Hi! I'd like us to make a two-legged walking humanoid kit driven by hobby servos. Secondary schools and college labs would order it from our catalogue. Pupils build it, write its moves on a PC, and watch it walk, lean sideways and wave. I expect 300 kits a year at a middle price: schools buy several at once, so cost matters, but not so much that gears strip in the first week.

Standing with its arms down, it has to fit a cupboard space 240 mm high and 200 mm wide, and weigh under 500 g with its cells in. It walks on a level, dry desk and lifts each foot at least 5 mm. Each arm should reach 70° forwards and 70° out to the side while holding a 10 g paper prop at its tip. Power is 6 V from ordinary cells that any corner shop sells, enough for half an hour of walking. It plugs into our existing PC adapter, which has three wires: ground, 3.3 V and one serial line. It will fall over a lot, and that mustn't wreck the electronics. A short, or a cell put in backwards, mustn't cook the wiring.

Pupils get their thumbs and a small screwdriver, no soldering. They should be able to swap a dead servo in class and add parts of their own. We're a sheet-metal shop with two people on the packing bench, so we can't do much assembly here, and there's money for only two or three dedicated tools.

## Design

**1. What one-legged standing demands**

The parts add up to about 450 g, so I work the loads at 4.4 N. With the legs 54 mm apart, the body's weight hangs 27 mm inside the standing ankle. The sole can reach only 23 mm inwards if 8 mm is to stay between the feet, so an upright robot on one foot falls. It must lean first.

**2. Eleven axes, and which ones**

- Hips and knees alone can't shift the weight sideways. Even a sole run to the midline would have the weight on its edge.
- Adding hip roll and ankle pitch takes four more servos, 54 g before brackets. One more 49.5 mm module in each leg also lifts the robot from 209 to 258.5 mm, over the limit.
- I choose ankle roll, knee pitch and hip pitch in each leg, one waist roll, and roll and pitch in each shoulder.

Both ankles roll together. At 12° the pelvis' centre comes to 27 cos 12° − 99 sin 12° = 6 mm inside the standing ankle, well over the sole. The free ankle rises 54 × sin 12° = 11 mm. Its foot rolls to 24° and pushes with its outer edge, then levels and swings. Knee and hip turn equally and oppositely, so the soles stay level without ankle pitch.

**3. One servo for every joint**

Eleven standard-size servos at about 40 g would weigh 440 g, and the cells add 92 g. Micro servos with metal gears weigh 13.4 g each, 147 g in all. They stall at 0.177 N m and turn at 600°/s at 4.8 V. They have no continuous rating, so I allow half of stall, 0.088 N m.

- Ankle: 4.4 N × 6 mm = 0.026 N m once leaned. The shift itself peaks near 0.085 N m, an estimate still to be tested. With no lean it would be 4.4 × 27 mm = 0.119 N m, above the allowance but below stall.
- Knee, thigh at 14°: 4.4 N × 49.5 sin 14° = 0.053 N m.
- Hip: 2.4 N of upper body, 20 mm off the axis: 0.048 N m.
- Waist, leaning 42° in all: 2.1 N × 35 mm × sin 42° = 0.049 N m, and about 0.07 with one loaded arm out.
- Shoulder roll: 65 g at 45 mm and 10 g at 115 mm: 0.040 N m.
- Shoulder pitch: 48 g at 40 mm and 10 g at 105 mm: 0.029 N m.

**4. A joint held on both sides**

A limb hung on the horn alone would put every sideways moment into the servo's own small bearing. Instead a cradle holds the servo, and a yoke straddles it, with the horn on one side and a nylon pivot on the other. The yoke's legs are 35 mm apart between mid-sheets, so 0.177 N m across the joint becomes about 5 N a side.

The yoke's horn leg is an open fork, because it must slide on past a shaft that stands 2.8 mm above the leg's underside. The acetal horn carries the torque through two pegs, 5.5 mm apart and 0.08 mm tight in the yoke: 0.177 / 0.0055 = 32 N each, or 8 MPa in shear. A small plate and two rivets close the sandwich.

At the pivot, cradle and yoke each have a 0.8 mm drawn collar, with 0.4 mm of end play and no loose spacer.

**5. Sheet, grid and rivets**

Every bracket is 1 mm aluminium 5052-H32, bare, since it lives indoors. Most are 15 mm strips with four 2.2 mm holes on an 8 mm square, so links join in many ways and pupils can add parts. Nylon push rivets go in by thumb. Screws and nuts would be slow at well over a hundred fixings.

The foot bracket shows why the sheet is 1 mm. At ankle stall with full weight it bends with 177 + 4.4 × 13 = 234 N mm. Across two holes the section modulus is 10.6 × 1² / 6 = 1.77 mm³, so 132 MPa against a yield of about 160. In 0.8 mm sheet it would be 207 MPa.

**6. Cells in the limbs**

Half an hour at about 0.9 A takes 0.45 Ah. That is too near what an AAA cell gives at this current, so I use four AA cells. Together in the chest they would put 109 g with holders up high, and side by side they need 66 mm where the chest is 62 mm wide. One goes on each foot, low down, and one on each forearm, where it helps the arm act as a counterweight.

Each holder has its own keyed plug, and the board puts the four in series. A resettable fuse sits at each plus contact, ahead of all wire. The loop has about 1.1 ohm, so walking on fresh cells leaves 6 − 0.9 × 1.1 = 5.0 V. Part-used cells give about 3.9 V at the 1.4 A peaks, where stall drops to 0.14 N m.

**7. A chest that guards the board**

The two roll servos lie foot to foot on an angle bracket in an open chest, closed above by a strap. The control board stands 5 mm behind the back wall. Two wings run 36 mm behind that wall, past the plugs and their wire loops, and meet the desk first in a fall on the back.

Leg leads climb close to the knee and hip axes in spiral wrap and are tied behind the waist. Arm leads pass through the shoulder rings and leave through a bushing in the chest's floor. The PC link has its own keyed socket, which no servo plug fits.

**Making it**

- Cradle and yoke, 3,300 of each a year: progressive dies. These are two of our three tools.
- Horn, 3,300 a year: a small two-part mould, the third.
- Horn plate, pelvis, chest, strap, chest angle and forearm: laser, then press brake where bent.
- Sole, foot bracket, shoulder hoop and shoulder brackets: turret punch, which also forms the sole's pad, then press brake where bent. The brackets have no ribs, which would need a form of their own.
- Control board: 1.6 mm FR4, with its connectors soldered on before it goes into the kit.
- Bought: servos, rivets, screws, standoffs, holders, fuses, cells, connectors, leads, spiral wrap, tape, tie wire and bushing.
- Our bench solders fuses and leads into the holders, presses the board's standoffs into the chest and cuts the tie wire to length.

**Assembly and service**

1. Centre each servo. It goes into its cradle, held by two ear rivets, once the cradle is riveted to its neighbour.
2. Build feet, shanks and thighs.
3. Close each joint: slide on the yoke, push in the pivot, press on the horn, tighten its M2 screw, add plate and rivets.
4. Rivet waist cradle and hip yokes to the pelvis, and hang the legs.
5. Build the arms on the chest angle, tie their leads to the roll servos, lower them into the chest and rivet through its floor.
6. Add strap and board, close the waist, plug in the leads, tie the legs' looms, and fit the cells last.

To change a servo, open the horn side and take out the pivot rivet. Its tip lies 0.4 mm from the servo's floor and can't be pushed back, so it is prised out and replaced. Except at the waist, the servo's lead also runs through a wire tie, which untwists by hand. The kit holds four spare pivot rivets of each length, and a spare tie of each length. The two shoulder roll servos come out only with the angle bracket lifted from the chest.

**Check against the brief**

- Height 240 mm: met, 209 mm upright.
- Width 200 mm: met, 180 mm over the arm rivets.
- Mass 500 g: the parts add up to about 450 g, and the wires come on top; to be tested by weighing.
- Foot lift 5 mm: 11 mm by geometry, less sag and play; to be tested, as is walking on a dry desk at all.
- Arms 70° both ways with 10 g: met, 80° both ways, within half of stall. There is no hand, so the prop is riveted to the holes at the forearm's end.
- 6 V from common cells: met, 4 × 1.5 V. Half an hour of walking: not shown, since on part-used cells the ankle's 0.085 N m is over half of stall. A gentler shift of weight has to be worked out, then run for the half hour.
- PC adapter: the three wires match, on a keyed link; to be tested with the adapter.
- Falls: to be tested.
- Gears that last beyond the first week: they are metal, but their life under walking and falls has to be tested.
- Short or reversed cell: fuses fitted; to be tested.
- No soldering by pupils: met. Thumbs and screwdriver: to be tested. Cable ties would leave tails to cut, so the looms are held by 1 mm coated wire, which passes the 2.2 mm holes. It comes in lengths of 110 and 55 mm; 83 and 28 mm go round, which leaves 13.5 mm at each end to twist by hand. Whether the ties hold the looms as the joints move has to be tested. The horn's tight pegs may also need more than a thumb; to be tested.
- Servo swap in class: possible at the cost of a pivot rivet, but slow for shoulder roll; to be tested in a lesson.
- Parts of their own: met, by the hole grid.
- 300 a year with three dedicated tools: missed, since besides two dies and a mould the turret punch also needs a form for the sole's pad, four tools in all. Ribs in the punched brackets would need a fifth, so these are plain; their stiffness has to be tested. Before release, bought stick-on feet, thicker than the rivet heads, must replace the pad. Where they must sit, so that the robot rolls evenly onto the edge that pushes, has to be worked out, and their grip tested. The model doesn't have them yet. Tooling and price: not costed; both are due before release.
- Little bench work: not shown. 1,200 holders to solder and 1,200 standoffs to press a year have to be timed; if that is too much, the holders must come ready wired.

Weak spots still open:

- The push uses 24° of the ankle's 25°. The 21-tooth spline can leave the horn 360 / 42 = 8.6° off centre, so the controller must trim each servo; whether 1° covers the error that remains has to be tested.
- The knee can't hold a deep squat on one leg: at its full 60°, 4.4 N × 49.5 sin 60° = 0.189 N m, above stall. The controller must hold it to 18° there, which takes 0.067 N m, within half of stall on part-used cells too.
- A hanging arm clears the hip by about 4.4 mm, so the controller must stop it rolling inwards there.
- If an ankle stalls under full weight, the pelvis reaches about 157 MPa, against a yield of about 160. The wires' weight and a stronger stall above 4.8 V come on top, so a thicker or wider strip must be worked out.
- There are no brakes, so the robot goes limp when switched off; the instructions must tell pupils to hold it.

design.py (build123d, millimetres) builds the pieces and their assembly, and ends with product, the parts list, where each made piece names the folder of its shop programs. Its other words: bodies: what moves as one, the first standing still; joins: how the copies of a body hold; joints: a tree, each at 0 in the pose drawn; cables: drawn only; order: each copy with the way it comes from, and how far; show: about six seconds of the product at work; yearly: how many are made in a year; spec: the ratings, loads, sizes and flows of such a product; drives: what moves each axis; tools: tool points with their payload; balances: it walks, flies, swims or balances. Part 1 of 2:

FILE: design.py
"""Servo biped kit: eleven micro servos in aluminium cradles and yokes, held together by nylon push rivets."""

import math
from collections import defaultdict, namedtuple

from build123d import *


# Sheet, and the kit's hole grid
SHEET, BEND_R = 1, 1
WIDTH, END_R = 15, 3  # every strip, and its corners
GRID, HOLE, PIVOT_HOLE, MARK_HOLE = 8, 2.2, 2.4, 1.5
HALF = GRID / 2
SQUARE = [(u, v) for u in (-HALF, HALF) for v in (-HALF, HALF)]
SHOULDER = 5.5  # the 45 degree corner of yokes and hoops
RIB_L, RIB_W, RIB_R, RIB_H, RIB_PITCH = 2.8, 1, 0.4, 0.5, 5  # top of a pressed rib

# A joint's pieces share one frame: z along the shaft towards the horn, x towards the yoke's web, the grid's middle at z = 0.
SERVO_L, SERVO_W, SERVO_AXIS = 22.8, 12.2, 6.1
SERVO_BOTTOM, SERVO_TOP, SERVO_H = -9, 14, 28.5
SERVO_SEAMS = (-5, 7.5)
EAR_Z, EAR_T, EAR_SPAN, EAR_PITCH = 9.5, 2, 32.3, 27.8
BOSS_D, GEAR_BOSS_D, GEAR_BOSS_X = 11.6, 5.6, -6.6
SERVO_MID, BOSS_TOP = SERVO_AXIS - SERVO_L / 2, SERVO_BOTTOM + SERVO_H
EARS = [(SERVO_MID + s * EAR_PITCH / 2, 0) for s in (-1, 1)]
LEAD_Z, LEAD_SLOT = -5, 1.5
SPLINE_D, SPLINE_ROOT, SPLINE_TEETH, SPLINE_TOP = 4.8, 4.4, 21, 22.8  # 21-tooth micro servo spline, M2 in its end
SHAFT_SEAT, SHAFT_THREAD = 3, 5.5

CRADLE_TOP, CRADLE_FOOT, CRADLE_BACK, CRADLE_PLAY = 12.5, 27, 12, 0.3
CRADLE_ROWS = [HALF - k * GRID for k in range(4)]
YOKE_WEB, YOKE_IDLER, YOKE_HORN = 22.5, 15, 21  # outside faces
FORK_W, FORK_END, FORK_R = 7.4, -1.5, 1
HORN_ROW = 12  # the two white rivets
HORN_T, HORN_W, HORN_REACH, HORN_DISC, HORN_R = 2, 5.4, 15, 9, 2
HUB_D, HUB_TOP, HUB_CAP, HUB_RECESS = 6.9, 24.6, 0.8, 4.4
HORN_PINS = [(HORN_ROW, s * HALF) for s in (-1, 1)]
HORN_PEGS = [(6.5, 0), (HORN_ROW, 0)]
PEG_TIGHT, PEG_PLAY, PEG_LEAD = 0.08, 0.2, 0.2  # the horn's pegs are tight in the yoke and free in the plate
PLATE_TAIL, PLATE_REACH, PLATE_BORE, PLATE_RING, PLATE_PIN = 7, 16, 7.1, 6, 1
PLATE_Z = YOKE_HORN + HORN_T
IDLER_GAP = YOKE_IDLER - SHEET - CRADLE_BACK
COLLAR_H = 0.8  # cradle and yoke meet at the idler with a drawn collar each; 0.4 of end play takes up the bends
RIVET_HEAD, EAR_RIVET_HEAD, RIVET_DOME, RIVET_SPREAD, RIVET_TIP, RIVET_PIN = 5.6, 4.4, 1.3, 3, 2.6, 1.2
WHITE_RIVET_TIP = 1.6  # the idler's stays 0.4 off the servo's floor

# Legs
LINK = YOKE_WEB + CRADLE_FOOT
LEG_X, ANKLE_Z = 27, 14
SOLE_IN, SOLE_OUT, SOLE_L, SOLE_R = 23, 45, 60, 3  # from the ankle's axis
TOE_W, TOE_TIP_W, TOE_WAIST, TOE_TIP = 23, 15, 41, 56
TOE_ROOT_ROW, TOE_GRID_Y, SOLE_MARKS = 28, 48, (16, 12)
PAD, PAD_R, PAD_H = 17, 2, 1.5  # the raised pad takes the rivet heads off the floor
FOOT_LIP_Z = 8.5
PELVIS_W, PELVIS_TOP = 2 * (LEG_X - YOKE_IDLER), 13.5

# Chest, from the waist's axis
CHEST_W, CHEST_FRONT, CHEST_TOP = 62, 28, 48
CHEST_BACK = 33
WING_X, WING_Z, WING_H, WING_END = 33.5, 39, 12, 69  # two wings reach past the board's plugs and take a fall on the back
GROMMET_Y, GROMMET_HOLE, GROMMET_BORE, GROMMET_D, GROMMET_LIP = 22, 14, 11.5, 16, 1.5  # in the floor; the plugs pass through it
GROMMET_L, GROMMET_PLAY, GROMMET_BARB, FINGER_W, FINGER_L, FINGER_SLOT = 8, 0.1, 0.4, 4, 5.5, 0.5
CHEST_ROWS, CHEST_COLUMNS = (28, 36, 44), (20, 28)
NOTCH_W, NOTCH_Z = 7.5, 41
STRAP_W, STRAP_TOP, STRAP_TAB_END = 25, 50, 40.5
STRAP_NECK, STRAP_NECK_Y = 11, (-19, 22)  # the shoulder hoops swing past it
ANGLE_W = 28  # bears both arms' stall torque
ROLL_X, ROLL_Y, ROLL_Z = CRADLE_FOOT, 1, 33  # the two roll servos lie foot to foot in the chest
SWING_L, SWING_W, SWING_R = 9, 4, 1  # notches in the chest's floor, where the tails of the roll yokes and their horn plates swing
SWING_NOTCHES = [(s * CHEST_W / 2, ROLL_Y + y + SHEET / 2) for s in (-1, 1) for y in (-YOKE_IDLER, PLATE_Z)]
DRIVER_HOLE = 4.5  # through the chest's back to each roll horn's screw
ANGLE_PINS = [(s * (ROLL_X + CRADLE_ROWS[-1]), ROLL_Z + v) for s in (-1, 1) for v in (-HALF, HALF)]

# Shoulder rings, from the roll axis; arms, from the pitch axis
RING_X, RING_HALF, RING_BOTTOM = YOKE_WEB - WIDTH / 2, 18, -15
RING_ROW, RING_EYE = CHEST_ROWS[-1] - ROLL_Z, 1.5
RING_PINS = [(s * HALF, RING_ROW) for s in (-1, 1)]
RING_HOLES = [(0, RING_EYE), *[(s * HALF, RING_ROW - 2 * GRID) for s in (-1, 1)]]
HOOP_REAR_END, RELIEF_W, RELIEF_L, HEAD_HOLE = 9, 1.2, 3.6, 6.2
ARM_X = YOKE_WEB + YOKE_IDLER
ARM_FACE, ARM_TIP, ARM_GRID_Z, ARM_MARKS = 9, 105, 97, (58, 68)  # the rivets' heads lie on the flat beside the bend
ARM_HOLDER_Z = 60

# AA cell (IEC R6) and its holder
CELL_D, CELL_L, CELL_BUTTON, CELL_BUTTON_D = 14.3, 50.3, 1.2, 5.1
HOLDER_L, HOLDER_W, HOLDER_H, HOLDER_WALL, HOLDER_AXIS = 57, 16.5, 15.5, 1.2, 8.7
HOLDER_SIDE, HOLDER_CLIP, HOLDER_CLIP_L, HOLDER_PLAY = 7.5, 11.5, 18, 0.3
HOLDER_PINS = [(23.5, HALF), (-23.5, -HALF)]
LEAD_HOLE, LEAD_HOLE_AT = 1.4, (6.2, 2.2)  # each lead leaves by a tight hole in a corner, which takes its pull
POCKET_L, POCKET_W = 2, 14.6  # behind each end wall
FUSE_L, FUSE_W, FUSE_T, FUSE_TAB, FUSE_TAB_W, FUSE_TAB_T = 4.5, 3.2, 0.8, 1.5, 2, 0.2
EYELET_D, EYELET_HEAD, EYELET_T = 2, 4.4, 0.5
COIL_D, COIL_TIP_D, COIL_WIRE, COIL_TURNS, COIL_PRESS = 10, 5, 0.6, 3, 0.2
HOLDER_END = HOLDER_L / 2 - HOLDER_WALL
FOOT_HOLDER_X = 36.5
TAPE_L, TAPE_W, TAPE_T = 40, 12, 0.5

# Control board on the chest's back
BOARD_W, BOARD_H, BOARD_T, BOARD_R = CHEST_W, 36, 1.6, 2
BOARD_Z = CHEST_TOP - BOARD_H / 2
STANDOFF_D, STANDOFF_L, BOARD_SCREW, BOARD_HOLE = 4.2, 6, 2.5, 2.7  # self-clinching, M2.5
STANDOFFS = [(s * x, z) for s in (-1, 1) for x, z in ((18, 31), (24, 42))]
BOARD_GAP, BOARD_HOLES = STANDOFF_L - SHEET, [(x, z - BOARD_Z) for x, z in STANDOFFS]
PITCH, PIN, PIN_HOLE, PIN_OUT, PIN_TAIL, BANK = 2.54, 0.64, 1, 6, 3, 10  # 2.54 mm pin headers
PLUG_T, PLUG_W, PLUG_H, CONTACT_GRIP = 2.5, 7.8, 14, 0.04  # JR servo plug
Shroud = namedtuple("Shroud", "poles pitch pin hole width depth front height mated")  # front: from the pins to the wall with the keyway
NANO = Shroud(2, 2.5, 0.7, 1.2, 5.94, 6.34, 1.74, 9.9, 16.8)  # Molex Nano-Fit, for the cells; its latch lies within this outline
NANO_PEG, NANO_PEG_Y = 1.3, 1.34  # the hole for the peg that clocks its socket
PH = Shroud(3, 2, 0.5, 0.75, 7.9, 4.5, 1.7, 6, 8)  # JST PH, for the link
SHROUD_WALL, SHROUD_FLOOR, SHROUD_KEY, SHROUD_PLAY = 0.7, 2, 3, 0.1
BANKS_AT, LINK_AT = [(-16, -12.6), (16, -12.6)], (-25.3, -4)
CELL_SOCKETS = {body: ((1.5 - k) * 8.6, 12.6) for k, body in enumerate(("right arm", "right foot", "left foot", "left arm"))}  # in series, from plus to ground

# Wires: AWG 26 and AWG 22; the black spiral wrap on the legs' bundles
WIRE, POWER_WIRE, PLUG_LOOP, TETHER_TWIST = 1.1, 1.3, 6.3, 20
WRAP, WRAP_R, WRAP_PITCH = 1, 3, 6
TIE_D, TIE_TWIST = 1, 10  # coated tie wire, which passes the kit's holes, and the length of its twisted ends
WAIST_TIE_H, ARM_TIE_X = 5.4, -11  # the room for the legs' looms; where the arm's loom is tied on the roll servo

# The stance
THIGH_ANGLE, WAIST_ANGLE, ARM_ANGLE = -9, -3.5, -18


def strip(plane, *corners):
    """The section of a bent strip. The corners run along its outside, with the metal on their left."""
    start, *rest = [Vector(corner) for corner in corners]
    with BuildSketch(plane) as section:
        with BuildLine():
            for corner, after in zip(rest, rest[1:]):
                into, out = (corner - start).normalized(), (after - corner).normalized()
                setback = (BEND_R + SHEET) * math.tan(math.radians(into.get_angle(out)) / 2)
                leg = Line(start, corner - into * setback)
                start = TangentArc(leg @ 1, corner + out * setback, tangent=into) @ 1
            Line(start, rest[-1])
            offset(amount=SHEET, side=Side.LEFT)
        make_face()
    return section.sketch


def pierce(plane, spots, d=HOLE):
    """Holes through the sheet that has one face on the plane."""
    with Locations(*[plane * Pos(u, v) for u, v in spots]):
        Cylinder(d / 2, 2 * SHEET + 0.2, mode=Mode.SUBTRACT)


def kit_face(plane, middle=MARK_HOLE):
    """The kit's standard face: four rivet holes on the grid, and one in the middle."""
    pierce(plane, SQUARE)
    pierce(plane, [(0, 0)], middle)


def emboss(plane, length, width, radius, height):
    """A form with 45 degree walls, pressed up through the sheet that lies on the plane."""
    for lift, mode in ((SHEET, Mode.ADD), (0, Mode.SUBTRACT)):
        with BuildSketch(plane.offset(lift)) as base:
            RectangleRounded(length + 2 * height, width + 2 * height, radius + height)
        extrude(base.sketch, amount=height, taper=45, mode=mode)


def collar(plane, d):
    """A hole whose rim is drawn up from the sheet's face on the plane."""
    with Locations(plane):
        Cylinder((d + SHEET) / 2, COLLAR_H, align=(Align.CENTER, Align.CENTER, Align.MIN))
    pierce(plane, [(0, 0)], d)


def ribs(plane, a, b):
    """Two stiffening ribs in the slant of a strip that runs from corner a to corner b."""
    start, end = plane.from_local_coords(a), plane.from_local_coords(b)
    along = (end - start).normalized()
    for side in (-1, 1):
        middle = (start + end) / 2 + plane.z_dir * side * RIB_PITCH / 2
        emboss(Plane(middle, along, plane.z_dir.cross(along)), RIB_L, RIB_W, RIB_R, RIB_H)


def corners_at(part, axis, value):
    """The edges through the sheet that lie at this value along the axis."""
    through = [e for e in part.edges().filter_by(GeomType.LINE) if abs(e.length - SHEET) < 1e-4]
    return ShapeList(through).filter_by_position(axis, value - 0.01, value + 0.01)


def frame(origin, x_dir, z_dir):
    return Plane(origin, x_dir=x_dir, z_dir=z_dir).location


def way(place, direction):
    """A direction of the place, in the robot's axes."""
    return (place * Pos(direction)).position - place.position


O, X, Y, Z = Vector(0, 0, 0), Vector(1, 0, 0), Vector(0, 1, 0), Vector(0, 0, 1)


def make_cradle():
    near, far = SERVO_AXIS + CRADLE_PLAY, SERVO_AXIS - SERVO_L - CRADLE_PLAY
    with BuildPart() as cradle:
        section = strip(Plane.XZ, (far, EAR_Z), (-CRADLE_FOOT, EAR_Z), (-CRADLE_FOOT, -CRADLE_BACK), (CRADLE_TOP, -CRADLE_BACK), (CRADLE_TOP, EAR_Z), (near, EAR_Z))
        extrude(section, amount=WIDTH / 2, both=True)
        fillet(corners_at(cradle, Axis.X, near) + corners_at(cradle, Axis.X, far), FORK_R)
        back = Plane.XY.offset(-CRADLE_BACK)
        collar(Plane.YX.offset(CRADLE_BACK), HOLE)
        pierce(back, [(x, s * HALF) for x in CRADLE_ROWS for s in (-1, 1)])
        pierce(back, [(-2 * GRID, 0)], MARK_HOLE)
        kit_face(Plane.YZ.offset(CRADLE_TOP))
        kit_face(Plane.YZ.offset(-CRADLE_FOOT))
        pierce(Plane.XY.offset(EAR_Z), EARS)
    return cradle.part


def make_yoke():
    knee = YOKE_WEB - SHOULDER
    corners = [(-WIDTH / 2, -YOKE_IDLER), (knee, -YOKE_IDLER), (YOKE_WEB, SHOULDER - YOKE_IDLER), (YOKE_WEB, YOKE_HORN - SHOULDER), (knee, YOKE_HORN), (FORK_END, YOKE_HORN)]
    with BuildPart() as yoke:
        extrude(strip(Plane.XZ, *corners), amount=WIDTH / 2, both=True)
        fillet(corners_at(yoke, Axis.X, -WIDTH / 2), END_R)
        with BuildSketch(Plane.XY.offset(YOKE_HORN)):  # the fork slides over the shaft and clears the horn's hub
            SlotCenterPoint((-HALF, 0), (0, 0), FORK_W)
        extrude(amount=-SHEET, mode=Mode.SUBTRACT)
        fillet([e for e in corners_at(yoke, Axis.X, FORK_END) if abs(e.center().Y) > FORK_W], FORK_R)
        idler = Plane.XY.offset(-YOKE_IDLER)
        collar(idler.offset(SHEET), PIVOT_HOLE)
        pierce(idler, SQUARE + HORN_PINS)
        kit_face(Plane.YZ.offset(YOKE_WEB), PIVOT_HOLE)
        pierce(Plane.XY.offset(YOKE_HORN), HORN_PINS + HORN_PEGS)
        ribs(Plane.XZ, *corners[1:3])
        ribs(Plane.XZ, *corners[3:5])
    return yoke.part


def spline():
    with BuildSketch() as teeth:
        radii = [SPLINE_D / 2, SPLINE_ROOT / 2] * SPLINE_TEETH
        Polygon(*[(r * math.cos(k * math.pi / SPLINE_TEETH), r * math.sin(k * math.pi / SPLINE_TEETH)) for k, r in enumerate(radii)], align=None)
    return teeth.sketch


def make_horn():
    """Two pegs on each face of its arm key it to the yoke and clock the plate; the white rivets only close the sandwich."""
    hub = YOKE_HORN - SHEET
    with BuildPart() as horn:
        with BuildSketch(Plane.XY.offset(YOKE_HORN)) as arm:
            Circle(HORN_DISC / 2)
            with Locations((HORN_REACH / 2, 0)):
                RectangleRounded(HORN_REACH, HORN_W, HORN_R)
            fillet([v for v in arm.vertices() if 0 < v.X < HORN_DISC / 2], HORN_R)
        extrude(amount=HORN_T)
        for foot, d in ((hub, HOLE + PEG_TIGHT), (PLATE_Z, HOLE - PEG_PLAY)):
            with BuildSketch(Plane.XY.offset(foot)), Locations(*HORN_PEGS):
                Circle(d / 2)
            extrude(amount=SHEET)
        chamfer(horn.edges().group_by(Axis.Z)[0] + horn.edges().group_by(Axis.Z)[-1], PEG_LEAD)
        with BuildSketch(Plane.XY.offset(hub)):
            Circle(HUB_D / 2)
        extrude(amount=HUB_TOP - hub)
        chamfer(horn.edges().filter_by(GeomType.CIRCLE).filter_by(lambda e: abs(e.radius - HUB_D / 2) < 0.01 and not YOKE_HORN - 0.01 < e.center().Z < PLATE_Z + 0.01), 0.3)
        extrude(Pos(0, 0, hub) * spline(), amount=SPLINE_TOP - hub, mode=Mode.SUBTRACT)
        with Locations((0, 0, HUB_TOP)):
            CounterBoreHole(HOLE / 2, HUB_RECESS / 2, HUB_TOP - SPLINE_TOP - HUB_CAP)
    return horn.part


def make_horn_plate():
    with BuildPart() as plate:
        with BuildSketch():
            with Locations(((PLATE_REACH - PLATE_TAIL) / 2, 0)):
                RectangleRounded(PLATE_REACH + PLATE_TAIL, WIDTH, END_R)
        extrude(amount=SHEET)
        pierce(Plane.XY, [(0, 0)], PLATE_BORE)
        pierce(Plane.XY, HORN_PINS + HORN_PEGS)
        pierce(Plane.XY, [(0, PLATE_RING), (0, -PLATE_RING), (0.5 - PLATE_RING, 0)], PLATE_PIN)
    return plate.part


def make_sole():
    """Its origin lies under the ankle's axis, +x is outward; turned half round it is the other foot's."""
    edge = SOLE_L / 2
    toe = [(TOE_W / 2, edge), (TOE_W / 2, TOE_WAIST), (TOE_TIP_W / 2, TOE_TIP)]
    half = [(SOLE_OUT, edge), *toe, *[(-x, y) for x, y in toe[::-1]], (-SOLE_IN, edge)]
    with BuildPart() as sole:
        with BuildSketch() as outline:
            Polygon(*half, *[(x, -y) for x, y in half[::-1]], align=None)
            fillet([v for v in outline.vertices() if v.X in (SOLE_OUT, -SOLE_IN) or abs(v.Y) == TOE_TIP], SOLE_R)
        extrude(amount=SHEET)
        emboss(Plane.XY, PAD, PAD, PAD_R, PAD_H)
        pierce(Plane.XY.offset(PAD_H), SQUARE)
        for end in (-1, 1):
            kit_face(Plane.XY * Pos(0, end * TOE_GRID_Y))
            pierce(Plane.XY, [(s * HALF, end * TOE_ROOT_ROW) for s in (-1, 1)])
            pierce(Plane.XY, [(s * SOLE_MARKS[0], end * SOLE_MARKS[1]) for s in (-1, 1)], MARK_HOLE)
    return sole.part


def make_foot_bracket():
    """Its origin lies on the ankle's axis, +x is outward."""
    wall, floor = -CRADLE_TOP - SHEET, PAD_H + SHEET - ANKLE_Z
    corners = [(wall + SHOULDER, FOOT_LIP_Z + SHOULDER), (wall, FOOT_LIP_Z), (wall, floor), (WIDTH / 2, floor)]
    with BuildPart() as bracket:
        extrude(strip(Plane.XZ, *corners), amount=WIDTH / 2, both=True)
        fillet(corners_at(bracket, Axis.X, WIDTH / 2), END_R)
        kit_face(Plane.YZ.offset(wall))
        pierce(Plane.XY.offset(floor), SQUARE)
    return bracket.part


def make_pelvis():
    """Its origin lies on the hips' axis."""
    side = PELVIS_W / 2
    with BuildPart() as pelvis:
        extrude(strip(Plane.XZ, (side, -WIDTH / 2), (side, PELVIS_TOP), (-side, PELVIS_TOP), (-side, -WIDTH / 2)), amount=WIDTH / 2, both=True)
        fillet(corners_at(pelvis, Axis.Z, -WIDTH / 2), END_R)
        kit_face(Plane.XY.offset(PELVIS_TOP))
        for s in (-1, 1):
            kit_face(Plane.YZ.offset(s * side), PIVOT_HOLE)
    return pelvis.part


def make_chest():
    """Its origin lies on the waist's axis."""
    low, middle, top = CHEST_ROWS
    holes = [(x, z) for x in CHEST_COLUMNS for z in CHEST_ROWS] + [(HALF, low), (HALF, middle), (GRID, top)]
    with BuildPart() as chest:
        section = strip(Plane.YZ, (-CHEST_FRONT, CHEST_TOP), (-CHEST_FRONT, YOKE_WEB), (CHEST_BACK, YOKE_WEB), (CHEST_BACK, CHEST_TOP))
        extrude(section, amount=CHEST_W / 2, both=True)
        fillet(corners_at(chest, Axis.Z, CHEST_TOP), END_R)
        wing = [(CHEST_W / 2 - SHEET, CHEST_BACK - SHEET), (WING_X, CHEST_BACK - SHEET), (WING_X, WING_END)]
        for corners in (wing, [(-x, y) for x, y in wing[::-1]]):
            extrude(strip(Plane.XY.offset(WING_Z), *corners), amount=WING_H / 2, both=True)
        fillet(corners_at(chest, Axis.Y, WING_END), END_R)
        with BuildSketch(Plane.XZ):
            with Locations((0, CHEST_TOP)):
                RectangleRounded(NOTCH_W, 2 * (CHEST_TOP - NOTCH_Z), 0.5)
        extrude(amount=CHEST_W, both=True, mode=Mode.SUBTRACT)
        with BuildSketch(Plane.XY.offset(YOKE_WEB)), Locations(*SWING_NOTCHES):
            RectangleRounded(2 * SWING_L, SWING_W, SWING_R)
        extrude(amount=SHEET, mode=Mode.SUBTRACT)
        front, back = Plane.XZ.offset(CHEST_FRONT), Plane.XZ.offset(-CHEST_BACK)
        pierce(front, [(s * x, z) for x, z in holes for s in (-1, 1)])
        pierce(front, [(s * (CHEST_COLUMNS[0] + HALF), low + HALF) for s in (-1, 1)], MARK_HOLE)
        pierce(front, [(0, low + HALF)])
        pierce(back, [(s * GRID, top) for s in (-1, 1)])
        pierce(back, STANDOFFS, STANDOFF_D)
        pierce(back, [(s * ROLL_X, ROLL_Z) for s in (-1, 1)], DRIVER_HOLE)
        kit_face(Plane.XY.offset(YOKE_WEB))
        pierce(Plane.XY.offset(YOKE_WEB), [(0, GROMMET_Y)], GROMMET_HOLE)
    return chest.part


def make_chest_strap():
    front, back = -CHEST_FRONT - SHEET, CHEST_BACK + SHEET
    with BuildPart() as strap:
        extrude(strip(Plane.YZ, (back, STRAP_TAB_END), (back, STRAP_TOP), (front, STRAP_TOP), (front, STRAP_TAB_END)), amount=STRAP_W / 2, both=True)
        fillet(corners_at(strap, Axis.Z, STRAP_TAB_END), END_R)
        with BuildSketch(Plane.XY.offset(STRAP_TOP)):
            with Locations((0, front), (0, back)):  # the notch between the tabs runs through the bend
                RectangleRounded(NOTCH_W, 2 * RELIEF_L, 0.5)
            with Locations(*[(s * (STRAP_NECK + STRAP_W) / 2, sum(STRAP_NECK_Y) / 2) for s in (-1, 1)]):
                RectangleRounded(STRAP_W, STRAP_NECK_Y[1] - STRAP_NECK_Y[0], END_R)
        extrude(amount=STRAP_TAB_END - STRAP_TOP, mode=Mode.SUBTRACT)
        for y in (front, back):
            pierce(Plane.XZ.offset(-y), [(s * GRID, CHEST_ROWS[-1]) for s in (-1, 1)])
    return strap.part


def make_chest_angle():
    """Stands on the chest's floor and carries both roll cradles"""
    front, floor, top = ROLL_Y - CRADLE_BACK - SHEET, YOKE_WEB + SHEET, ROLL_Z + WIDTH / 2
    with BuildPart() as angle:
        extrude(strip(Plane.YZ, (front, top), (front, floor), (WIDTH / 2, floor)), amount=ANGLE_W / 2, both=True)
        fillet(corners_at(angle, Axis.Z, top) + corners_at(angle, Axis.Y, WIDTH / 2), END_R)
        pierce(Plane.XZ.offset(-front), ANGLE_PINS)
        pierce(Plane.XY.offset(floor), SQUARE)
    return angle.part


def make_shoulder_hoop():
    """The ring's upper half; its origin lies level with the roll axis."""
    knee, crown, hem = YOKE_WEB - SHOULDER, RING_HALF - SHOULDER, RING_BOTTOM + SHOULDER
    corners = [(RING_HALF, HOOP_REAR_END), (RING_HALF, knee), (crown, YOKE_WEB), (-crown, YOKE_WEB), (-RING_HALF, knee), (-RING_HALF, hem)]
    with BuildPart() as hoop:
        extrude(strip(Plane.YZ, *corners), amount=WIDTH / 2, both=True)
        fillet(corners_at(hoop, Axis.Z, HOOP_REAR_END) + corners_at(hoop, Axis.Z, hem), FORK_R)
        pierce(Plane.XZ.offset(RING_HALF), RING_PINS + RING_HOLES)
        kit_face(Plane.XY.offset(YOKE_WEB))
    return hoop.part


def make_left_shoulder_bracket():
    """The ring's lower half, in the hoop's frame."""
    side, knee = RING_HALF - SHEET, RING_BOTTOM + SHOULDER
    corners = [(-side, RING_ROW + HALF), (-side, knee), (SHOULDER - side, RING_BOTTOM), (side - SHOULDER, RING_BOTTOM), (side, knee)]
    flange = WIDTH / 2 - SHEET  # lies inside the roll yoke's web
    with BuildPart() as bracket:
        extrude(strip(Plane.YZ, *corners), amount=WIDTH / 2, both=True)
        fillet(corners_at(bracket, Axis.Z, RING_ROW + HALF), FORK_R)
        with Locations((WIDTH / 2, 0, RING_BOTTOM)):
            Box(2 * RELIEF_L, WIDTH + 2 * RELIEF_W, 3 * SHEET, mode=Mode.SUBTRACT)
        extrude(strip(Plane.XZ, (0, RING_BOTTOM), (flange, RING_BOTTOM), (flange, WIDTH / 2)), amount=WIDTH / 2, both=True)
        fillet(corners_at(bracket, Axis.Z, WIDTH / 2), END_R)
        pierce(Plane.XZ.offset(side), RING_PINS + RING_HOLES)
        kit_face(Plane.YZ.offset(flange), HEAD_HOLE)
    return bracket.part


def make_right_shoulder_bracket():
    with BuildPart() as bracket:
        add(mirror(make_left_shoulder_bracket(), Plane.YZ, mode=Mode.PRIVATE))
    return bracket.part


def make_forearm():
    """Its origin lies on the pitch axis, +x is outward."""
    with BuildPart() as forearm:
        extrude(strip(Plane.XZ, (ARM_FACE, -ARM_TIP), (ARM_FACE, -CRADLE_FOOT), (-WIDTH / 2, -CRADLE_FOOT)), amount=WIDTH / 2, both=True)
        fillet(corners_at(forearm, Axis.Z, -ARM_TIP) + corners_at(forearm, Axis.X, -WIDTH / 2), END_R)
        kit_face(Plane.XY.offset(-CRADLE_FOOT))
        blade = Plane.YZ.offset(ARM_FACE)
        kit_face(blade * Pos(0, -ARM_GRID_Z))
        pierce(blade, [(s * v, u - ARM_HOLDER_Z) for u, v in HOLDER_PINS for s in (-1, 1)])
        pierce(blade, [(0, -z) for z in ARM_MARKS])
    return forearm.part


def make_control_board():
    with BuildPart() as board:
        with BuildSketch():
            RectangleRounded(BOARD_W, BOARD_H, BOARD_R)
            with Locations(*BOARD_HOLES):
                Circle(BOARD_HOLE / 2, mode=Mode.SUBTRACT)
            with Locations(*BANKS_AT), GridLocations(PITCH, PITCH, BANK, 3):
                Circle(PIN_HOLE / 2, mode=Mode.SUBTRACT)
            for at, kind in (([LINK_AT], PH), (CELL_SOCKETS.values(), NANO)):
                with Locations(*at), GridLocations(kind.pitch, 1, kind.poles, 1):
                    Circle(kind.hole / 2, mode=Mode.SUBTRACT)
            with Locations(*CELL_SOCKETS.values()), Locations((0, NANO_PEG_Y)):
                Circle(NANO_PEG / 2, mode=Mode.SUBTRACT)
        extrude(amount=BOARD_T)
    return board.part


# Bought pieces


def make_servo_case():
    with BuildPart() as case:
        with BuildSketch(Plane.XY.offset(SERVO_BOTTOM)):
            with Locations((SERVO_MID, 0)):
                RectangleRounded(SERVO_L, SERVO_W, 0.8)
        extrude(amount=SERVO_TOP - SERVO_BOTTOM)
        chamfer(case.edges().group_by(Axis.Z)[0] + case.edges().group_by(Axis.Z)[-1], 0.3)
        with BuildSketch(*[Plane.XY.offset(z) for z in SERVO_SEAMS]):  # between floor, middle and lid
            with Locations((SERVO_MID, 0)):
                Rectangle(SERVO_L + 1, SERVO_W + 1)
                RectangleRounded(SERVO_L - 0.4, SERVO_W - 0.4, 0.6, mode=Mode.SUBTRACT)
        extrude(amount=0.25, mode=Mode.SUBTRACT)
        with BuildSketch(Plane.XY.offset(EAR_Z)):
            with Locations((SERVO_MID, 0)):
                RectangleRounded(EAR_SPAN, SERVO_W, 1)
                with GridLocations(EAR_SPAN, 1, 2, 1):
                    Rectangle(EAR_SPAN - EAR_PITCH, 1, mode=Mode.SUBTRACT)
            with Locations(*EARS):
                Circle(HOLE / 2, mode=Mode.SUBTRACT)
        extrude(amount=EAR_T)
        with BuildSketch(Plane.XY.offset(SERVO_TOP - 1)):
            Circle(BOSS_D / 2)
            SlotCenterPoint((GEAR_BOSS_X / 2, 0), (GEAR_BOSS_X, 0), GEAR_BOSS_D)
        extrude(amount=BOSS_TOP - SERVO_TOP + 1)
        fillet(case.edges().group_by(Axis.Z)[-1], 0.5)
        with Locations((0, 0, BOSS_TOP)):
            Hole(SPLINE_D / 2 + 0.05, SHAFT_SEAT)
        with Locations((SERVO_MID, 0, SERVO_BOTTOM)), GridLocations(SERVO_L - 4, SERVO_W - 4, 2, 2):  # the four case screws
            Hole(1.2, 0.5)
        with Locations((SERVO_AXIS, 0, LEAD_Z)):  # the lead's slot
            Box(2 * LEAD_SLOT, 2 * WIRE + 0.6, 3 * WIRE + 0.6, mode=Mode.SUBTRACT)
    return case.part


def make_servo_output():
    with BuildPart() as output:
        with BuildSketch(Plane.XY.offset(BOSS_TOP - SHAFT_SEAT)):
            Circle(SPLINE_D / 2)
        extrude(amount=SHAFT_SEAT)
        extrude(Pos(0, 0, BOSS_TOP) * spline(), amount=SPLINE_TOP - BOSS_TOP)
        with Locations((0, 0, SPLINE_TOP)):
            Hole(1, SHAFT_THREAD)
    return output.part


def push_rivet(grip, head=RIVET_HEAD, tip=RIVET_TIP):
    """As set: the pin is home, and has spread the split sleeve behind the last sheet."""
    shank, spread, pin = HOLE / 2, RIVET_SPREAD / 2, RIVET_PIN / 2
    with BuildPart() as rivet:
        with BuildSketch(Plane.XZ):
            with BuildLine():
                Polyline((head / 2, 0.4), (head / 2, 0), (shank, 0), (shank, -grip), (spread, -grip), (spread, -grip - tip / 2), (pin, -grip - 0.8 * tip), (pin - 0.2, -grip - tip), (0, -grip - tip), (0, RIVET_DOME))
                TangentArc((0, RIVET_DOME), (head / 2, 0.4), tangent=(1, 0))
            make_face()
        revolve(axis=Axis.Z)
        with Locations((0, 0, -grip - tip / 2)), PolarLocations(spread, 2):
            Box(2 * (spread - pin), 0.3, tip, mode=Mode.SUBTRACT)
    return rivet.part


def make_rivet():
    return push_rivet(2 * SHEET)


def make_long_rivet():
    return push_rivet(3 * SHEET)


def make_ear_rivet():
    return push_rivet(EAR_T + SHEET, EAR_RIVET_HEAD)


def make_white_rivet():
    return push_rivet(HORN_T + 2 * SHEET, tip=WHITE_RIVET_TIP)


def make_long_white_rivet():
    return push_rivet(IDLER_GAP + 3 * SHEET, tip=WHITE_RIVET_TIP)


def pan_screw(d, length, head_h):
    """ISO 7045."""
    with BuildPart() as screw:
        Cylinder(d, head_h, align=(Align.CENTER, Align.CENTER, Align.MIN))
        fillet(screw.edges().group_by(Axis.Z)[-1], 0.42 * d)
        Cylinder(d / 2, length, align=(Align.CENTER, Align.CENTER, Align.MAX))
        chamfer(screw.edges().group_by(Axis.Z)[0], 0.12 * d)
        with Locations((0, 0, head_h)), PolarLocations(0, 2, angular_range=180):
            Box(d + 0.1, 0.5, d, mode=Mode.SUBTRACT)
    return screw.part


def make_horn_screw():
    return pan_screw(2, 5, 1.6)


def make_board_screw():
    return pan_screw(BOARD_SCREW, 6, 2.1)


def make_board_standoff():
    """As pressed in: its head lies flush with the sheet's far face, at z = 0."""
    with BuildPart() as standoff:
        Cylinder(STANDOFF_D / 2, STANDOFF_L, align=(Align.CENTER, Align.CENTER, Align.MIN))
        chamfer(standoff.edges().group_by(Axis.Z)[-1], 0.2)
        Hole(BOARD_SCREW / 2)
    return standoff.part


def make_grommet():
    """A snap bushing: its head bears on the sheet at z = 0, and two fingers spring out behind it."""
    inner, outer, catch = GROMMET_BORE / 2, GROMMET_HOLE / 2 - GROMMET_PLAY, SHEET + GROMMET_PLAY
    with BuildPart() as grommet:
        with BuildSketch(Plane.XZ) as section:
            Polygon((inner, -GROMMET_LIP), (GROMMET_D / 2, -GROMMET_LIP), (GROMMET_D / 2, 0), (outer, 0), (outer, GROMMET_L), (inner, GROMMET_L), align=None)
            fillet([v for v in section.vertices() if v.Y in (-GROMMET_LIP, GROMMET_L)], 0.5)
        revolve(axis=Axis.Z)
        with BuildSketch(Plane.XZ), Locations((0, catch)):
            for s in (-1, 1):
                Polygon(*[(s * x, z) for x, z in ((outer - SHEET / 2, 0), (GROMMET_HOLE / 2 + GROMMET_BARB, 0), (outer - SHEET / 2, FINGER_L))][::s], align=None)
        extrude(amount=FINGER_W / 2, both=True)
        with BuildSketch(Plane.YZ), Locations((0, catch + FINGER_L)):
            Rectangle(FINGER_W + 2 * FINGER_SLOT, FINGER_L + FINGER_SLOT, align=(Align.CENTER, Align.MAX))
            Rectangle(FINGER_W, FINGER_L, align=(Align.CENTER, Align.MAX), mode=Mode.SUBTRACT)
        extrude(amount=GROMMET_D, both=True, mode=Mode.SUBTRACT)
    return grommet.part


def wire_tie(loop, twist):
    """Drawn tight round these corners of a section across the joint's x; its ends are twisted together and pressed flat, and drawn as their outline."""
    with BuildPart() as tie:
        with BuildSketch(Plane.YZ):
            inside = Polygon(*loop, align=None)
            offset(amount=TIE_D)
            add(inside, mode=Mode.SUBTRACT)
        extrude(amount=TIE_D / 2, both=True)
        with Locations(Plane.YZ * twist * Pos(0, TIE_D + 0.1)):
            Cylinder(TIE_D, TIE_TWIST, rotation=(0, 90, 0))
    return tie.part


def make_waist_tie():
    """Through two holes in the waist cradle's back, and round the looms of both legs."""
    side, inner, top = HALF - TIE_D / 2, SHEET - CRADLE_BACK, -CRADLE_BACK - WAIST_TIE_H
    loop = [(-side, inner), (-side, top + 1.5), (1.5 - side, top), (side - 1.5, top), (side, top + 1.5), (side, inner)]
    return wire_tie(loop, Pos(-side, -CRADLE_BACK - TIE_TWIST / 2) * Rot(0, 0, 90))


def make_arm_tie():
    """Round a roll servo and its cradle; the arm's loom lies flat under it."""
    half = [(WIDTH / 2, -CRADLE_BACK), (WIDTH / 2, GRID - 1), (SERVO_W / 2, SERVO_TOP)]
    return wire_tie(half + [(-y, z) for y, z in half[::-1]], Pos(0, SERVO_TOP))


def make_cell_holder():
    """Lies on z = 0 along x; the spring is at +x."""
    with BuildPart() as holder:
        with BuildSketch(Plane.YZ) as wall:
            Rectangle(HOLDER_W, HOLDER_H, align=(Align.CENTER, Align.MIN))
            fillet(wall.vertices().group_by(Axis.Y)[-1], 6)
        extrude(amount=HOLDER_L / 2, both=True)
        with BuildSketch(Plane.YZ):
            with Locations((0, HOLDER_AXIS)):
                Circle((CELL_D + HOLDER_PLAY) / 2)
        extrude(amount=HOLDER_END, both=True, mode=Mode.SUBTRACT)
        with BuildSketch(Plane.XZ):  # low sides, with a clip in the middle that holds the cell
            with Locations((0, HOLDER_SIDE)):
                Rectangle(2 * HOLDER_END, HOLDER_H, align=(Align.CENTER, Align.MIN))
                Trapezoid(HOLDER_CLIP_L + 2, HOLDER_CLIP - HOLDER_SIDE, 75, align=(Align.CENTER, Align.MIN), mode=Mode.SUBTRACT)
        extrude(amount=HOLDER_W, both=True, mode=Mode.SUBTRACT)
        with Locations(*[(end * (HOLDER_END - POCKET_L / 2), 0, SHEET) for end in (-1, 1)]):
            Box(POCKET_L, POCKET_W, HOLDER_H, align=(Align.CENTER, Align.CENTER, Align.MIN), mode=Mode.SUBTRACT)
        pierce(Plane.YZ.offset(-HOLDER_END - HOLDER_WALL / 2), [LEAD_HOLE_AT], LEAD_HOLE)
        pierce(Plane.XZ.offset(-HOLDER_W / 2), [(HOLDER_END - POCKET_L / 2, LEAD_HOLE_AT[1])], LEAD_HOLE)
        with Locations(*[(x, y, HOLDER_SIDE) for x, y in HOLDER_PINS]):
            CounterBoreHole(HOLE / 2, RIVET_HEAD / 2 + 0.1, HOLDER_SIDE - SHEET)
        with BuildSketch(Plane.YZ):
            with Locations((0, HOLDER_AXIS)):
                Circle(EYELET_D / 2)
        extrude(amount=HOLDER_L, both=True, mode=Mode.SUBTRACT)
    return holder.part


def make_holder_eyelet():
    """Riveted through an end wall; its inner face lies on z = 0."""
    with BuildPart() as eyelet:
        with BuildSketch(Plane.XY, Plane.XY.offset(-HOLDER_WALL - EYELET_T)):
            Circle(EYELET_HEAD / 2)
        extrude(amount=EYELET_T)
        Cylinder(EYELET_D / 2, HOLDER_WALL, align=(Align.CENTER, Align.CENTER, Align.MAX))
        Hole(EYELET_D / 2 - 0.3)
    return eyelet.part


def make_holder_spring():
    """The conical coil as the cell squeezes it; it is 12 long when free."""
    fitted = 2 * HOLDER_END - EYELET_T - CELL_L + COIL_PRESS - COIL_WIRE
    cone = -math.degrees(math.atan((COIL_D - COIL_TIP_D) / 2 / fitted))
    with BuildPart() as spring:
        with BuildLine():
            coil = Helix(fitted / COIL_TURNS, fitted, COIL_D / 2, center=(0, 0, COIL_WIRE / 2), cone_angle=cone)
        with BuildSketch(Plane(coil @ 0, z_dir=coil % 0)):
            Circle(COIL_WIRE / 2)
        sweep(is_frenet=True)
        with Locations((EYELET_HEAD / 2, 0, 0)):  # its tail, up to the eyelet's rim
            Box((COIL_D + COIL_WIRE - EYELET_HEAD) / 2, COIL_WIRE, COIL_WIRE - 0.1, align=(Align.MIN, Align.CENTER, Align.MIN))
    return spring.part


def make_cell_fuse():
    """Lies on z = 0 along x; one tab meets the rim of the eyelet at the origin, and the red lead is soldered to the other."""
    with BuildPart() as fuse:
        with Locations((EYELET_HEAD / 2 + FUSE_TAB + FUSE_L / 2, 0)):
            Box(FUSE_L, FUSE_W, FUSE_T, align=(Align.CENTER, Align.CENTER, Align.MIN))
            Box(FUSE_L + 2 * FUSE_TAB, FUSE_TAB_W, FUSE_TAB_T, align=(Align.CENTER, Align.CENTER, Align.MIN))
    return fuse.part


def make_cell():
    with BuildPart() as cell:
        Cylinder(CELL_D / 2, CELL_L - CELL_BUTTON, align=(Align.CENTER, Align.CENTER, Align.MIN))
        chamfer(cell.edges().filter_by(GeomType.CIRCLE), 0.4)
        Cylinder(CELL_BUTTON_D / 2, CELL_L, align=(Align.CENTER, Align.CENTER, Align.MIN))
    return cell.part


def make_holder_tape():
    with BuildPart() as tape:
        Box(TAPE_L, TAPE_W, TAPE_T, align=(Align.CENTER, Align.CENTER, Align.MIN))
    return tape.part


def make_servo_header():
    with BuildPart() as header:
        Box(BANK * PITCH, 3 * PITCH, PITCH, align=(Align.CENTER, Align.CENTER, Align.MIN))
        with BuildSketch(Plane.XY.offset(-PIN_TAIL)), GridLocations(PITCH, PITCH, BANK, 3):
            Rectangle(PIN, PIN)
        extrude(amount=PIN_TAIL + PITCH + PIN_OUT)
    return header.part


def make_lead_plug():
    with BuildPart() as plug:
        with BuildSketch() as outline:
            Rectangle(PLUG_T, PLUG_W)
            chamfer(outline.vertices().group_by(Axis.X)[-1], 0.6)  # the key
        extrude(amount=PLUG_H)
        with BuildSketch(), GridLocations(PITCH, PITCH, 1, 3):
            Rectangle(PIN - CONTACT_GRIP, PIN - CONTACT_GRIP)
        extrude(amount=PIN_OUT + 1, mode=Mode.SUBTRACT)
    return plug.part


def shroud_section(kind, play):
    """The room in a socket, or its plug: a key on the front runs in a slot of the shroud."""
    with BuildSketch() as section:
        with Locations((0, kind.depth / 2 - kind.front)):
            Rectangle(kind.width - 2 * (SHROUD_WALL + play), kind.depth - 2 * (SHROUD_WALL + play))
        with Locations((0, -kind.front / 2)):
            Rectangle(SHROUD_KEY - 2 * play, kind.front)
    return section.sketch


def shrouded_socket(kind):
    with BuildPart() as socket:
        with Locations((0, -kind.front, 0)):
            Box(kind.width, kind.depth, kind.height, align=(Align.CENTER, Align.MIN, Align.MIN))
        extrude(Pos(0, 0, SHROUD_FLOOR) * shroud_section(kind, 0), amount=kind.height, mode=Mode.SUBTRACT)
        with BuildSketch(Plane.XY.offset(-PIN_TAIL)), GridLocations(kind.pitch, 1, kind.poles, 1):
            Rectangle(kind.pin, kind.pin)
        extrude(amount=PIN_TAIL + kind.height - 1)
    return socket.part


def shrouded_plug(kind):
    """In its socket's frame."""
    with BuildPart() as plug:
        extrude(Pos(0, 0, SHROUD_FLOOR) * shroud_section(kind, SHROUD_PLAY), amount=kind.mated - SHROUD_FLOOR)
        with Locations((0, -kind.front, kind.mated)):  # the rim for the fingernails
            Box(kind.width, kind.depth, 1, align=(Align.CENTER, Align.MIN, Align.MAX))
        with BuildSketch(), GridLocations(kind.pitch, 1, kind.poles, 1):
            Rectangle(kind.pin - CONTACT_GRIP, kind.pin - CONTACT_GRIP)
        extrude(amount=kind.height - 0.5, mode=Mode.SUBTRACT)
    return plug.part


def make_cell_socket():
    with BuildPart() as socket:
        add(shrouded_socket(NANO))
        with Locations((0, NANO_PEG_Y)):
            Cylinder(NANO_PEG / 2 - SHROUD_PLAY, BOARD_T, align=(Align.CENTER, Align.CENTER, Align.MAX))
    return socket.part


def make_cell_plug():
    return shrouded_plug(NANO)


def make_link_socket():
    return shrouded_socket(PH)


def make_link_plug():
    return shrouded_plug(PH)


# Where the links stand. The robot faces -y; side 1 is its left.

SIDES = {1: "left", -1: "right"}
FOOT = {s: Pos(s * LEG_X, 0, ANKLE_Z) for s in SIDES}
SHANK = {s: FOOT[s] * Pos(0, 0, LINK) for s in SIDES}
THIGH = {s: SHANK[s] * Rot(THIGH_ANGLE, 0, 0) * Pos(0, 0, LINK) for s in SIDES}
PELVIS = Pos(0, THIGH[1].position.Y, THIGH[1].position.Z)
WAIST = PELVIS * Pos(0, 0, PELVIS_TOP + CRADLE_FOOT)
CHEST = WAIST * Rot(0, WAIST_ANGLE, 0)
ROLL = {s: CHEST * Pos(s * ROLL_X, ROLL_Y, ROLL_Z) for s in SIDES}
ARM = {s: ROLL[s] * Pos(s * ARM_X, 0, 0) * Rot(ARM_ANGLE, 0, 0) for s in SIDES}
OUTWARD = {1: Rot(0, 0, 0), -1: Rot(0, 0, 180)}
BOARD = CHEST * frame((0, CHEST_BACK + BOARD_GAP, BOARD_Z), -X, Y)
BOARD_TOP = BOARD * Pos(0, 0, BOARD_T)
FOOT_HOLDER = {s: FOOT[s] * frame((s * FOOT_HOLDER_X, 0, SHEET + TAPE_T - ANKLE_Z), Y, Z) for s in SIDES}
ARM_HOLDER = {s: ARM[s] * frame((s * (ARM_FACE - SHEET), 0, -ARM_HOLDER_Z), Z, -s * X) for s in SIDES}

# A joint: the bodies and frames of its cradle and its yoke, what it moves and about which axis, its limits and its angle in the stance.
Joint = namedtuple("Joint", "cradle_body cradle yoke_body yoke moves axis limits angle")
JOINTS = {"waist": Joint("pelvis", WAIST * frame(O, Z, -Y), "chest", CHEST * frame(O, Z, -Y), "chest", Y, (-30, 30), WAIST_ANGLE)}
for s, side in SIDES.items():
    upright, lying = frame(O, Z, s * X), frame(O, s * X, Y)
    foot, shank, thigh, shoulder, arm = (f"{side} {link}" for link in ("foot", "shank", "thigh", "shoulder", "arm"))
    JOINTS[f"{side} hip"] = Joint(thigh, THIGH[s] * upright, "pelvis", PELVIS * Pos(s * LEG_X, 0, 0) * upright, thigh, X, (-60, 60), THIGH_ANGLE)
    JOINTS[f"{side} knee"] = Joint(shank, SHANK[s] * upright, thigh, THIGH[s] * Pos(0, 0, -LINK) * upright, shank, X, (-60, 60), -THIGH_ANGLE)
    JOINTS[f"{side} ankle"] = Joint(foot, FOOT[s] * frame(O, -s * X, -Y), shank, FOOT[s] * frame(O, Z, -Y), foot, Y, (-25, 25), 0)
    JOINTS[f"{side} shoulder roll"] = Joint("chest", ROLL[s] * lying, shoulder, ROLL[s] * lying, shoulder, -s * Y, (-10, 80), 0)
    JOINTS[f"{side} shoulder pitch"] = Joint(arm, ARM[s] * upright, shoulder, ROLL[s] * Pos(s * ARM_X, 0, 0) * upright, arm, way(CHEST, X), (-80, 80), ARM_ANGLE)
CHANNELS = {"left shoulder pitch": 3, "left shoulder roll": 4, "left hip": 7, "left knee": 8, "left ankle": 9,
            "right ankle": 10, "right knee": 11, "right hip": 12, "waist": 13, "right shoulder roll": 15, "right shoulder pitch": 16}  # of twenty headers
LINK_PLUG, CELL_PLUGS = BOARD_TOP * Pos(*LINK_AT), {body: BOARD_TOP * Pos(*at) for body, at in CELL_SOCKETS.items()}


def channel(name):
    bank, column = divmod(CHANNELS[name], BANK)
    return BOARD_TOP * Pos(BANKS_AT[bank][0] + (column - (BANK - 1) / 2) * PITCH, BANKS_AT[bank][1], PITCH)


# Putting it together: each step names its copies, and notes their places and bodies.

PLACES, BODIES, JOINS, GROUPS, CELLS = defaultdict(list), defaultdict(list, pelvis=[]), [], [], []


def copy(piece, place, body):
    PLACES[piece].append(place)
    BODIES[body].append(f"{piece}-{len(PLACES[piece])}")
    return BODIES[body][-1]


CRADLES = {name: copy("Cradle", j.cradle, j.cradle_body) for name, j in JOINTS.items()}
YOKES = {name: copy("Yoke", j.yoke, j.yoke_body) for name, j in JOINTS.items()}
SERVOS = {name: [copy("Servo case", j.cradle, j.cradle_body), copy("Servo output", j.yoke, j.yoke_body)] for name, j in JOINTS.items()}


def put(copies, place=None, side=Z, travel=12):
    """A step; the copies come from this side of the place."""
    step = {"put": [copies] if isinstance(copies, str) else copies}
    return step if place is None else {**step, "from": list(way(place, side)), "travel": travel}


def group(name, steps):
    GROUPS.append({"group": name, "steps": steps})
    return "@" + name


def rivets(place, spots, body, piece="Rivet"):
    """Their heads bear on the place's xy plane."""
    return put([copy(piece, place * Pos(u, v), body) for u, v in spots], place, Z, 8)


def fit_servo(name):
    place = JOINTS[name].cradle
    return [put(SERVOS[name], place, Z, 25), rivets(place * Pos(0, 0, EAR_Z + EAR_T), EARS, JOINTS[name].cradle_body, "Ear rivet")]


def close_joint(name, backed=False):
    """The idler pivot on one side; horn, screw, plate and two white rivets on the other. Backed: the yoke's idler leg lies on another sheet."""
    j = JOINTS[name]
    idler = j.cradle * frame((0, 0, -YOKE_IDLER - SHEET * backed), X, -Z)
    horn, plate = copy("Horn", j.yoke, j.yoke_body), copy("Horn plate", j.yoke * Pos(0, 0, PLATE_Z), j.yoke_body)
    JOINS.append([horn, YOKES[name], "press"])
    return [
        rivets(idler, [(0, 0)], j.cradle_body, "Long white rivet" if backed else "White rivet"),
        put(horn, j.yoke),
        put(copy("Horn screw", j.yoke * Pos(0, 0, SPLINE_TOP + HUB_CAP), j.yoke_body), j.yoke),
        put(plate, j.yoke),
        rivets(j.yoke * Pos(0, 0, PLATE_Z + SHEET), HORN_PINS, j.yoke_body, "White rivet"),
    ]


def tie(piece, name, x):
    """A wire tie on this joint's cradle."""
    strap = copy(piece, JOINTS[name].cradle * Pos(x, 0, 0), JOINTS[name].cradle_body)
    JOINS.append([strap, CRADLES[name], "tie"])
    return {**put(strap), "in_place": "tied"}


def inside_web(name):
    return JOINTS[name].yoke * frame((YOKE_WEB - SHEET, 0, 0), Y, -X)


def inside_idler_leg(name):
    return JOINTS[name].yoke * Pos(0, 0, SHEET - YOKE_IDLER)


def holder(place, body):
    """The holder comes with its contacts, and gets its fuse and its leads; gives the holder and its group. Its cell goes in last, when the wiring is done."""
    ends = [place * frame((end * HOLDER_END, 0, HOLDER_AXIS), -Z, -end * X) for end in (-1, 1)]
    tray, eyelets = copy("Cell holder", place, body), [copy("Holder eyelet", end, body) for end in ends]
    fuse = copy("Cell fuse", place * frame((-HOLDER_END, 0, HOLDER_AXIS), Vector(0, *LEAD_HOLE_AT) - Z * HOLDER_AXIS, X), body)
    cell = copy("Cell", place * frame((EYELET_T + CELL_L - HOLDER_END, 0, HOLDER_AXIS), Z, -X), body)
    JOINS.extend([[cell, tray, "snap"], [fuse, eyelets[0], "solder"]])
    CELLS.append(put(cell, place, Z, 16))
    steps = [put([tray, *eyelets, copy("Holder spring", ends[1], body)]), {**put(fuse), "path": [list(way(place, X * SHEET)), list(way(place, Z * HOLDER_H))]}]
    return tray, group(f"{body} holder", steps)


def build_leg(s):
    side, at = SIDES[s], FOOT[s] * OUTWARD[s]
    foot, ankle, knee, hip = (f"{side} {word}" for word in ("foot", "ankle", "knee", "hip"))
    sole, bracket = copy("Sole", at * Pos(0, 0, -ANKLE_Z), foot), copy("Foot bracket", at, foot)
    tape, (tray, wired) = copy("Holder tape", FOOT_HOLDER[s] * Pos(0, 0, -TAPE_T), foot), holder(FOOT_HOLDER[s], foot)
    JOINS.extend([[tape, sole, "glue"], [tray, tape, "glue"]])  # the tape's own adhesive
    steps = [put(group(foot, [
        put(sole), put(bracket, at), rivets(at * frame((0, 0, PAD_H - ANKLE_Z), X, -Z), SQUARE, foot),
        put(CRADLES[ankle], at, X, 25), rivets(at * frame((-CRADLE_TOP - SHEET, 0, 0), Y, -X), SQUARE, foot),
        *fit_servo(ankle), put(tape, at), put(wired, at, Z, 25)]))]
    for below, above in ((ankle, knee), (knee, hip)):
        top = JOINTS[below].yoke
        link = [put(YOKES[below]), put(CRADLES[above], top, X), rivets(inside_web(below), SQUARE, JOINTS[below].yoke_body), *fit_servo(above)]
        steps += [put(group(JOINTS[below].yoke_body, link), top, X, 25), *close_joint(below)]
    return group(f"{side} leg", steps)

def build_arm(s):
    side, ring = SIDES[s], ROLL[s] * Pos(s * RING_X, 0, 0)
    arm, shoulder, roll, pitch = (f"{side} {word}" for word in ("arm", "shoulder", "shoulder roll", "shoulder pitch"))
    blade, (_, wired) = copy("Forearm", ARM[s] * OUTWARD[s], arm), holder(ARM_HOLDER[s], arm)
    bracket, hoop = copy(f"{side.title()} shoulder bracket", ring, shoulder), copy("Shoulder hoop", ring, shoulder)
    forearm = group(arm, [
        put(CRADLES[pitch]), put(blade, ARM[s], -Z), rivets(ARM[s] * frame((0, 0, -CRADLE_FOOT - SHEET), X, -Z), SQUARE, arm),
        *fit_servo(pitch), put(wired, ARM_HOLDER[s], Z, 20), rivets(ARM_HOLDER[s] * Pos(0, 0, SHEET), HOLDER_PINS, arm)])
    return group(shoulder, [
        put(YOKES[roll]), put(bracket, ring, -Z, 25), put(YOKES[pitch], ring, s * X),
        rivets(inside_idler_leg(pitch), SQUARE, shoulder, "Long rivet"),
        put(hoop, ring, Z, 35), rivets(ring * frame((0, -RING_HALF, 0), X, -Y), RING_PINS, shoulder),
        put(forearm, ring, -Z, 25), *close_joint(pitch, backed=True)])


def build_girdle(angle):
    rolls = {s: f"{side} shoulder roll" for s, side in SIDES.items()}
    steps = [put(angle), *[put(CRADLES[name], CHEST, Y, 25) for name in rolls.values()],
             rivets(JOINTS[rolls[1]].cradle * frame((SHEET - CRADLE_FOOT, 0, 0), Y, X), SQUARE, "chest")]
    for s, name in rolls.items():
        steps += [rivets(CHEST * frame((0, ROLL_Y - CRADLE_BACK - SHEET, 0), X, -Y), [pin for pin in ANGLE_PINS if pin[0] * s > 0], "chest"),
                  *fit_servo(name), put(build_arm(s), CHEST, s * X, 25), *close_joint(name), tie("Arm tie", name, ARM_TIE_X)]
    return group("girdle", steps)


def build_controller():
    board = copy("Control board", BOARD, "chest")
    sockets = [copy("Servo header", BOARD_TOP * Pos(*at), "chest") for at in BANKS_AT]
    sockets += [copy("Link socket", LINK_PLUG, "chest"), *[copy("Cell socket", place, "chest") for place in CELL_PLUGS.values()]]
    JOINS.extend([socket, board, "solder"] for socket in sockets)
    return group("controller", [put(board), put(sockets, BOARD)])


def build_upper_body():
    chest, angle, strap = (copy(piece, CHEST, "chest") for piece in ("Chest", "Chest angle", "Chest strap"))
    posts, tabs = [BOARD * Pos(u, v) for u, v in BOARD_HOLES], [(s * GRID, CHEST_ROWS[-1]) for s in SIDES]
    standoffs = [copy("Board standoff", post * Pos(0, 0, -STANDOFF_L), "chest") for post in posts]
    grommet = copy("Grommet", CHEST * Pos(0, GROMMET_Y, YOKE_WEB), "chest")
    JOINS.extend([[grommet, chest, "snap"], *[[standoff, chest, "press"] for standoff in standoffs]])
    return group("upper body", [
        put(chest), put(standoffs, BOARD, -Z, 8), put(grommet, CHEST, -Z),
        put(build_girdle(angle), CHEST, Z, 30), put(YOKES["waist"], CHEST, -Z),
        rivets(inside_web("waist"), SQUARE, "chest", "Long rivet"), put(strap, CHEST),
        rivets(CHEST * frame((0, -CHEST_FRONT - SHEET, 0), X, -Y), tabs, "chest"), rivets(CHEST * frame((0, CHEST_BACK + SHEET, 0), -X, Y), tabs, "chest"),
        put(build_controller(), BOARD, Z, 35), put([copy("Board screw", post * Pos(0, 0, BOARD_T), "chest") for post in posts], BOARD)])


def build_robot():
    pelvis = copy("Pelvis", PELVIS, "pelvis")
    steps = [put(pelvis), put(CRADLES["waist"], PELVIS), rivets(PELVIS * frame((0, 0, PELVIS_TOP - SHEET), X, -Z), SQUARE, "pelvis"), *fit_servo("waist")]
    for s, side in SIDES.items():
        hip = f"{side} hip"
        steps += [put(YOKES[hip], PELVIS, s * X), rivets(inside_idler_leg(hip), SQUARE, "pelvis"),
                  put(build_leg(s), PELVIS, -Z, 25), *close_joint(hip, backed=True)]
    steps += [put(build_upper_body(), CHEST, Z, 25), *close_joint("waist")]
    plugs = [(copy("Lead plug", channel(name), "chest"), f"Servo header-{column // BANK + 1}") for name, column in CHANNELS.items()]
    plugs += [(copy("Cell plug", place, "chest"), f"Cell socket-{k + 1}") for k, place in enumerate(CELL_PLUGS.values())]
    plugs += [(copy("Link plug", LINK_PLUG, "chest"), "Link socket-1")]
    JOINS.extend([plug, socket, "press"] for plug, socket in plugs)  # sprung contacts hold them, and they pull off by hand
    return GROUPS + steps + [put(plug, BOARD) for plug, _ in plugs] + [tie("Waist tie", "waist", CRADLE_ROWS[-1])] + CELLS


ORDER = build_robot()


# Cables. A route is a list of stops

BROWN, RED, ORANGE, BLACK = "#5a3222", "#dc3a38", "#f08a28", "black"
Stop = namedtuple("Stop", "body point flat")  # flat: the direction in which a lead's wires lie side by side, where that matters


def on(body, place, *points, flat=None):
    return [Stop(body, (place * Pos(point)).position, None if flat is None else way(place, flat)) for point in points]


def sided(s, body, place, *points, flat=None):
    """Points of the left side, on side s."""
    return on(body, place, *[(s * x, y, z) for x, y, z in points], flat=flat)


def moved(route, steps):
    return [stop._replace(point=stop.point + step) for stop, step in zip(route, steps)]


def headings(route):
    """The direction at each stop; the ends run straight in and out."""
    legs = [b.point - a.point for a, b in zip(route, route[1:])]
    turns = [a.normalized() * b.length + b.normalized() * a.length for a, b in zip(legs, legs[1:])]
    return [v.normalized() for v in (legs[0], legs[0], *turns[1:-1], legs[-1], legs[-1])]


def across(route, side):
    """A direction square to the route, carried along it; it twists evenly from one flat stop to the next."""
    ways, last = headings(route), 0
    sides = [(side - ways[0] * side.dot(ways[0])).normalized()]
    for k, (stop, before, heading) in enumerate(zip(route[1:], ways, ways[1:]), 1):
        sides.append(sides[-1] - (before + heading) * sides[-1].dot(heading) / (1 + before.dot(heading)))
        if stop.flat is not None:
            twist = (sides[k].get_signed_angle(stop.flat - heading * stop.flat.dot(heading), heading) + 90) % 180 - 90
            sides[last:] = [sides[i].rotate(Axis(O, ways[i]), twist * (i - last) / (k - last)) for i in range(last, k + 1)]
            last = k
    return sides


def layer(route, depth):
    """A route that lies on another, whose wires are side by side along x."""
    return moved(route, [heading.cross(X).normalized() * depth for heading in headings(route)])


def wire(route, d, colour):
    return {"d": d, "finish": f"{colour} plastic", "through": [[stop.body, list(stop.point), list(heading)] for stop, heading in zip(route, headings(route))]}


def lead(run, end, d, pitch, colours, tails=None):
    """Wires side by side, which spread to their plug's pitch for the end; each may begin with a tail of its own."""
    route, gaps = run + end, [d] * len(run) + [pitch] * len(end)
    sides = across(route, run[0].flat)
    order = math.copysign(1, sides[-1].dot(end[-1].flat))
    lanes = [moved(route, [side * gap * order * (k - (len(colours) - 1) / 2) for side, gap in zip(sides, gaps)]) for k in range(len(colours))]
    return [wire(tail + lane, d, colour) for tail, lane, colour in zip(tails or [[]] * len(colours), lanes, colours)]


def spiral(route, radius, pitch, phase):
    """A route that winds round another, with four stops a turn."""
    core = Spline([stop.point for stop in route])
    count = round(4 * core.length / pitch)
    line = [Stop(min(route, key=lambda near: (near.point - point).length).body, point, None) for point in (core @ (k / count) for k in range(count + 1))]
    return moved(line, [side.rotate(Axis(O, heading), 90 * k + phase) * radius for k, (side, heading) in enumerate(zip(across(line, X), headings(line)))])


def servo_lead(name, side, route):
    """From the servo's slot, out of the cradle towards side, and from below in a half turn into its plug."""
    j, plug = JOINTS[name], channel(name)
    turn = math.copysign(1, way(j.cradle, Y).dot(side))
    start = on(j.cradle_body, j.cradle, *[(SERVO_AXIS + x, turn * y, LEAD_Z) for x, y in ((-LEAD_SLOT, 0), (0.1 - LEAD_SLOT, 0), (1.8, 3.4))], flat=Z)
    end = on("chest", plug, (0, -2 * PLUG_LOOP, PLUG_H - 1), (0, -2 * PLUG_LOOP, PLUG_H), flat=Y) + on("chest", plug, (0, -PLUG_LOOP, PLUG_H + PLUG_LOOP), flat=Z)
    end += on("chest", plug, (0, 0, PLUG_H + 0.3), (0, 0, PLUG_H), flat=Y)
    return lead(start + route, end, WIRE, PITCH, (BROWN, RED, ORANGE))
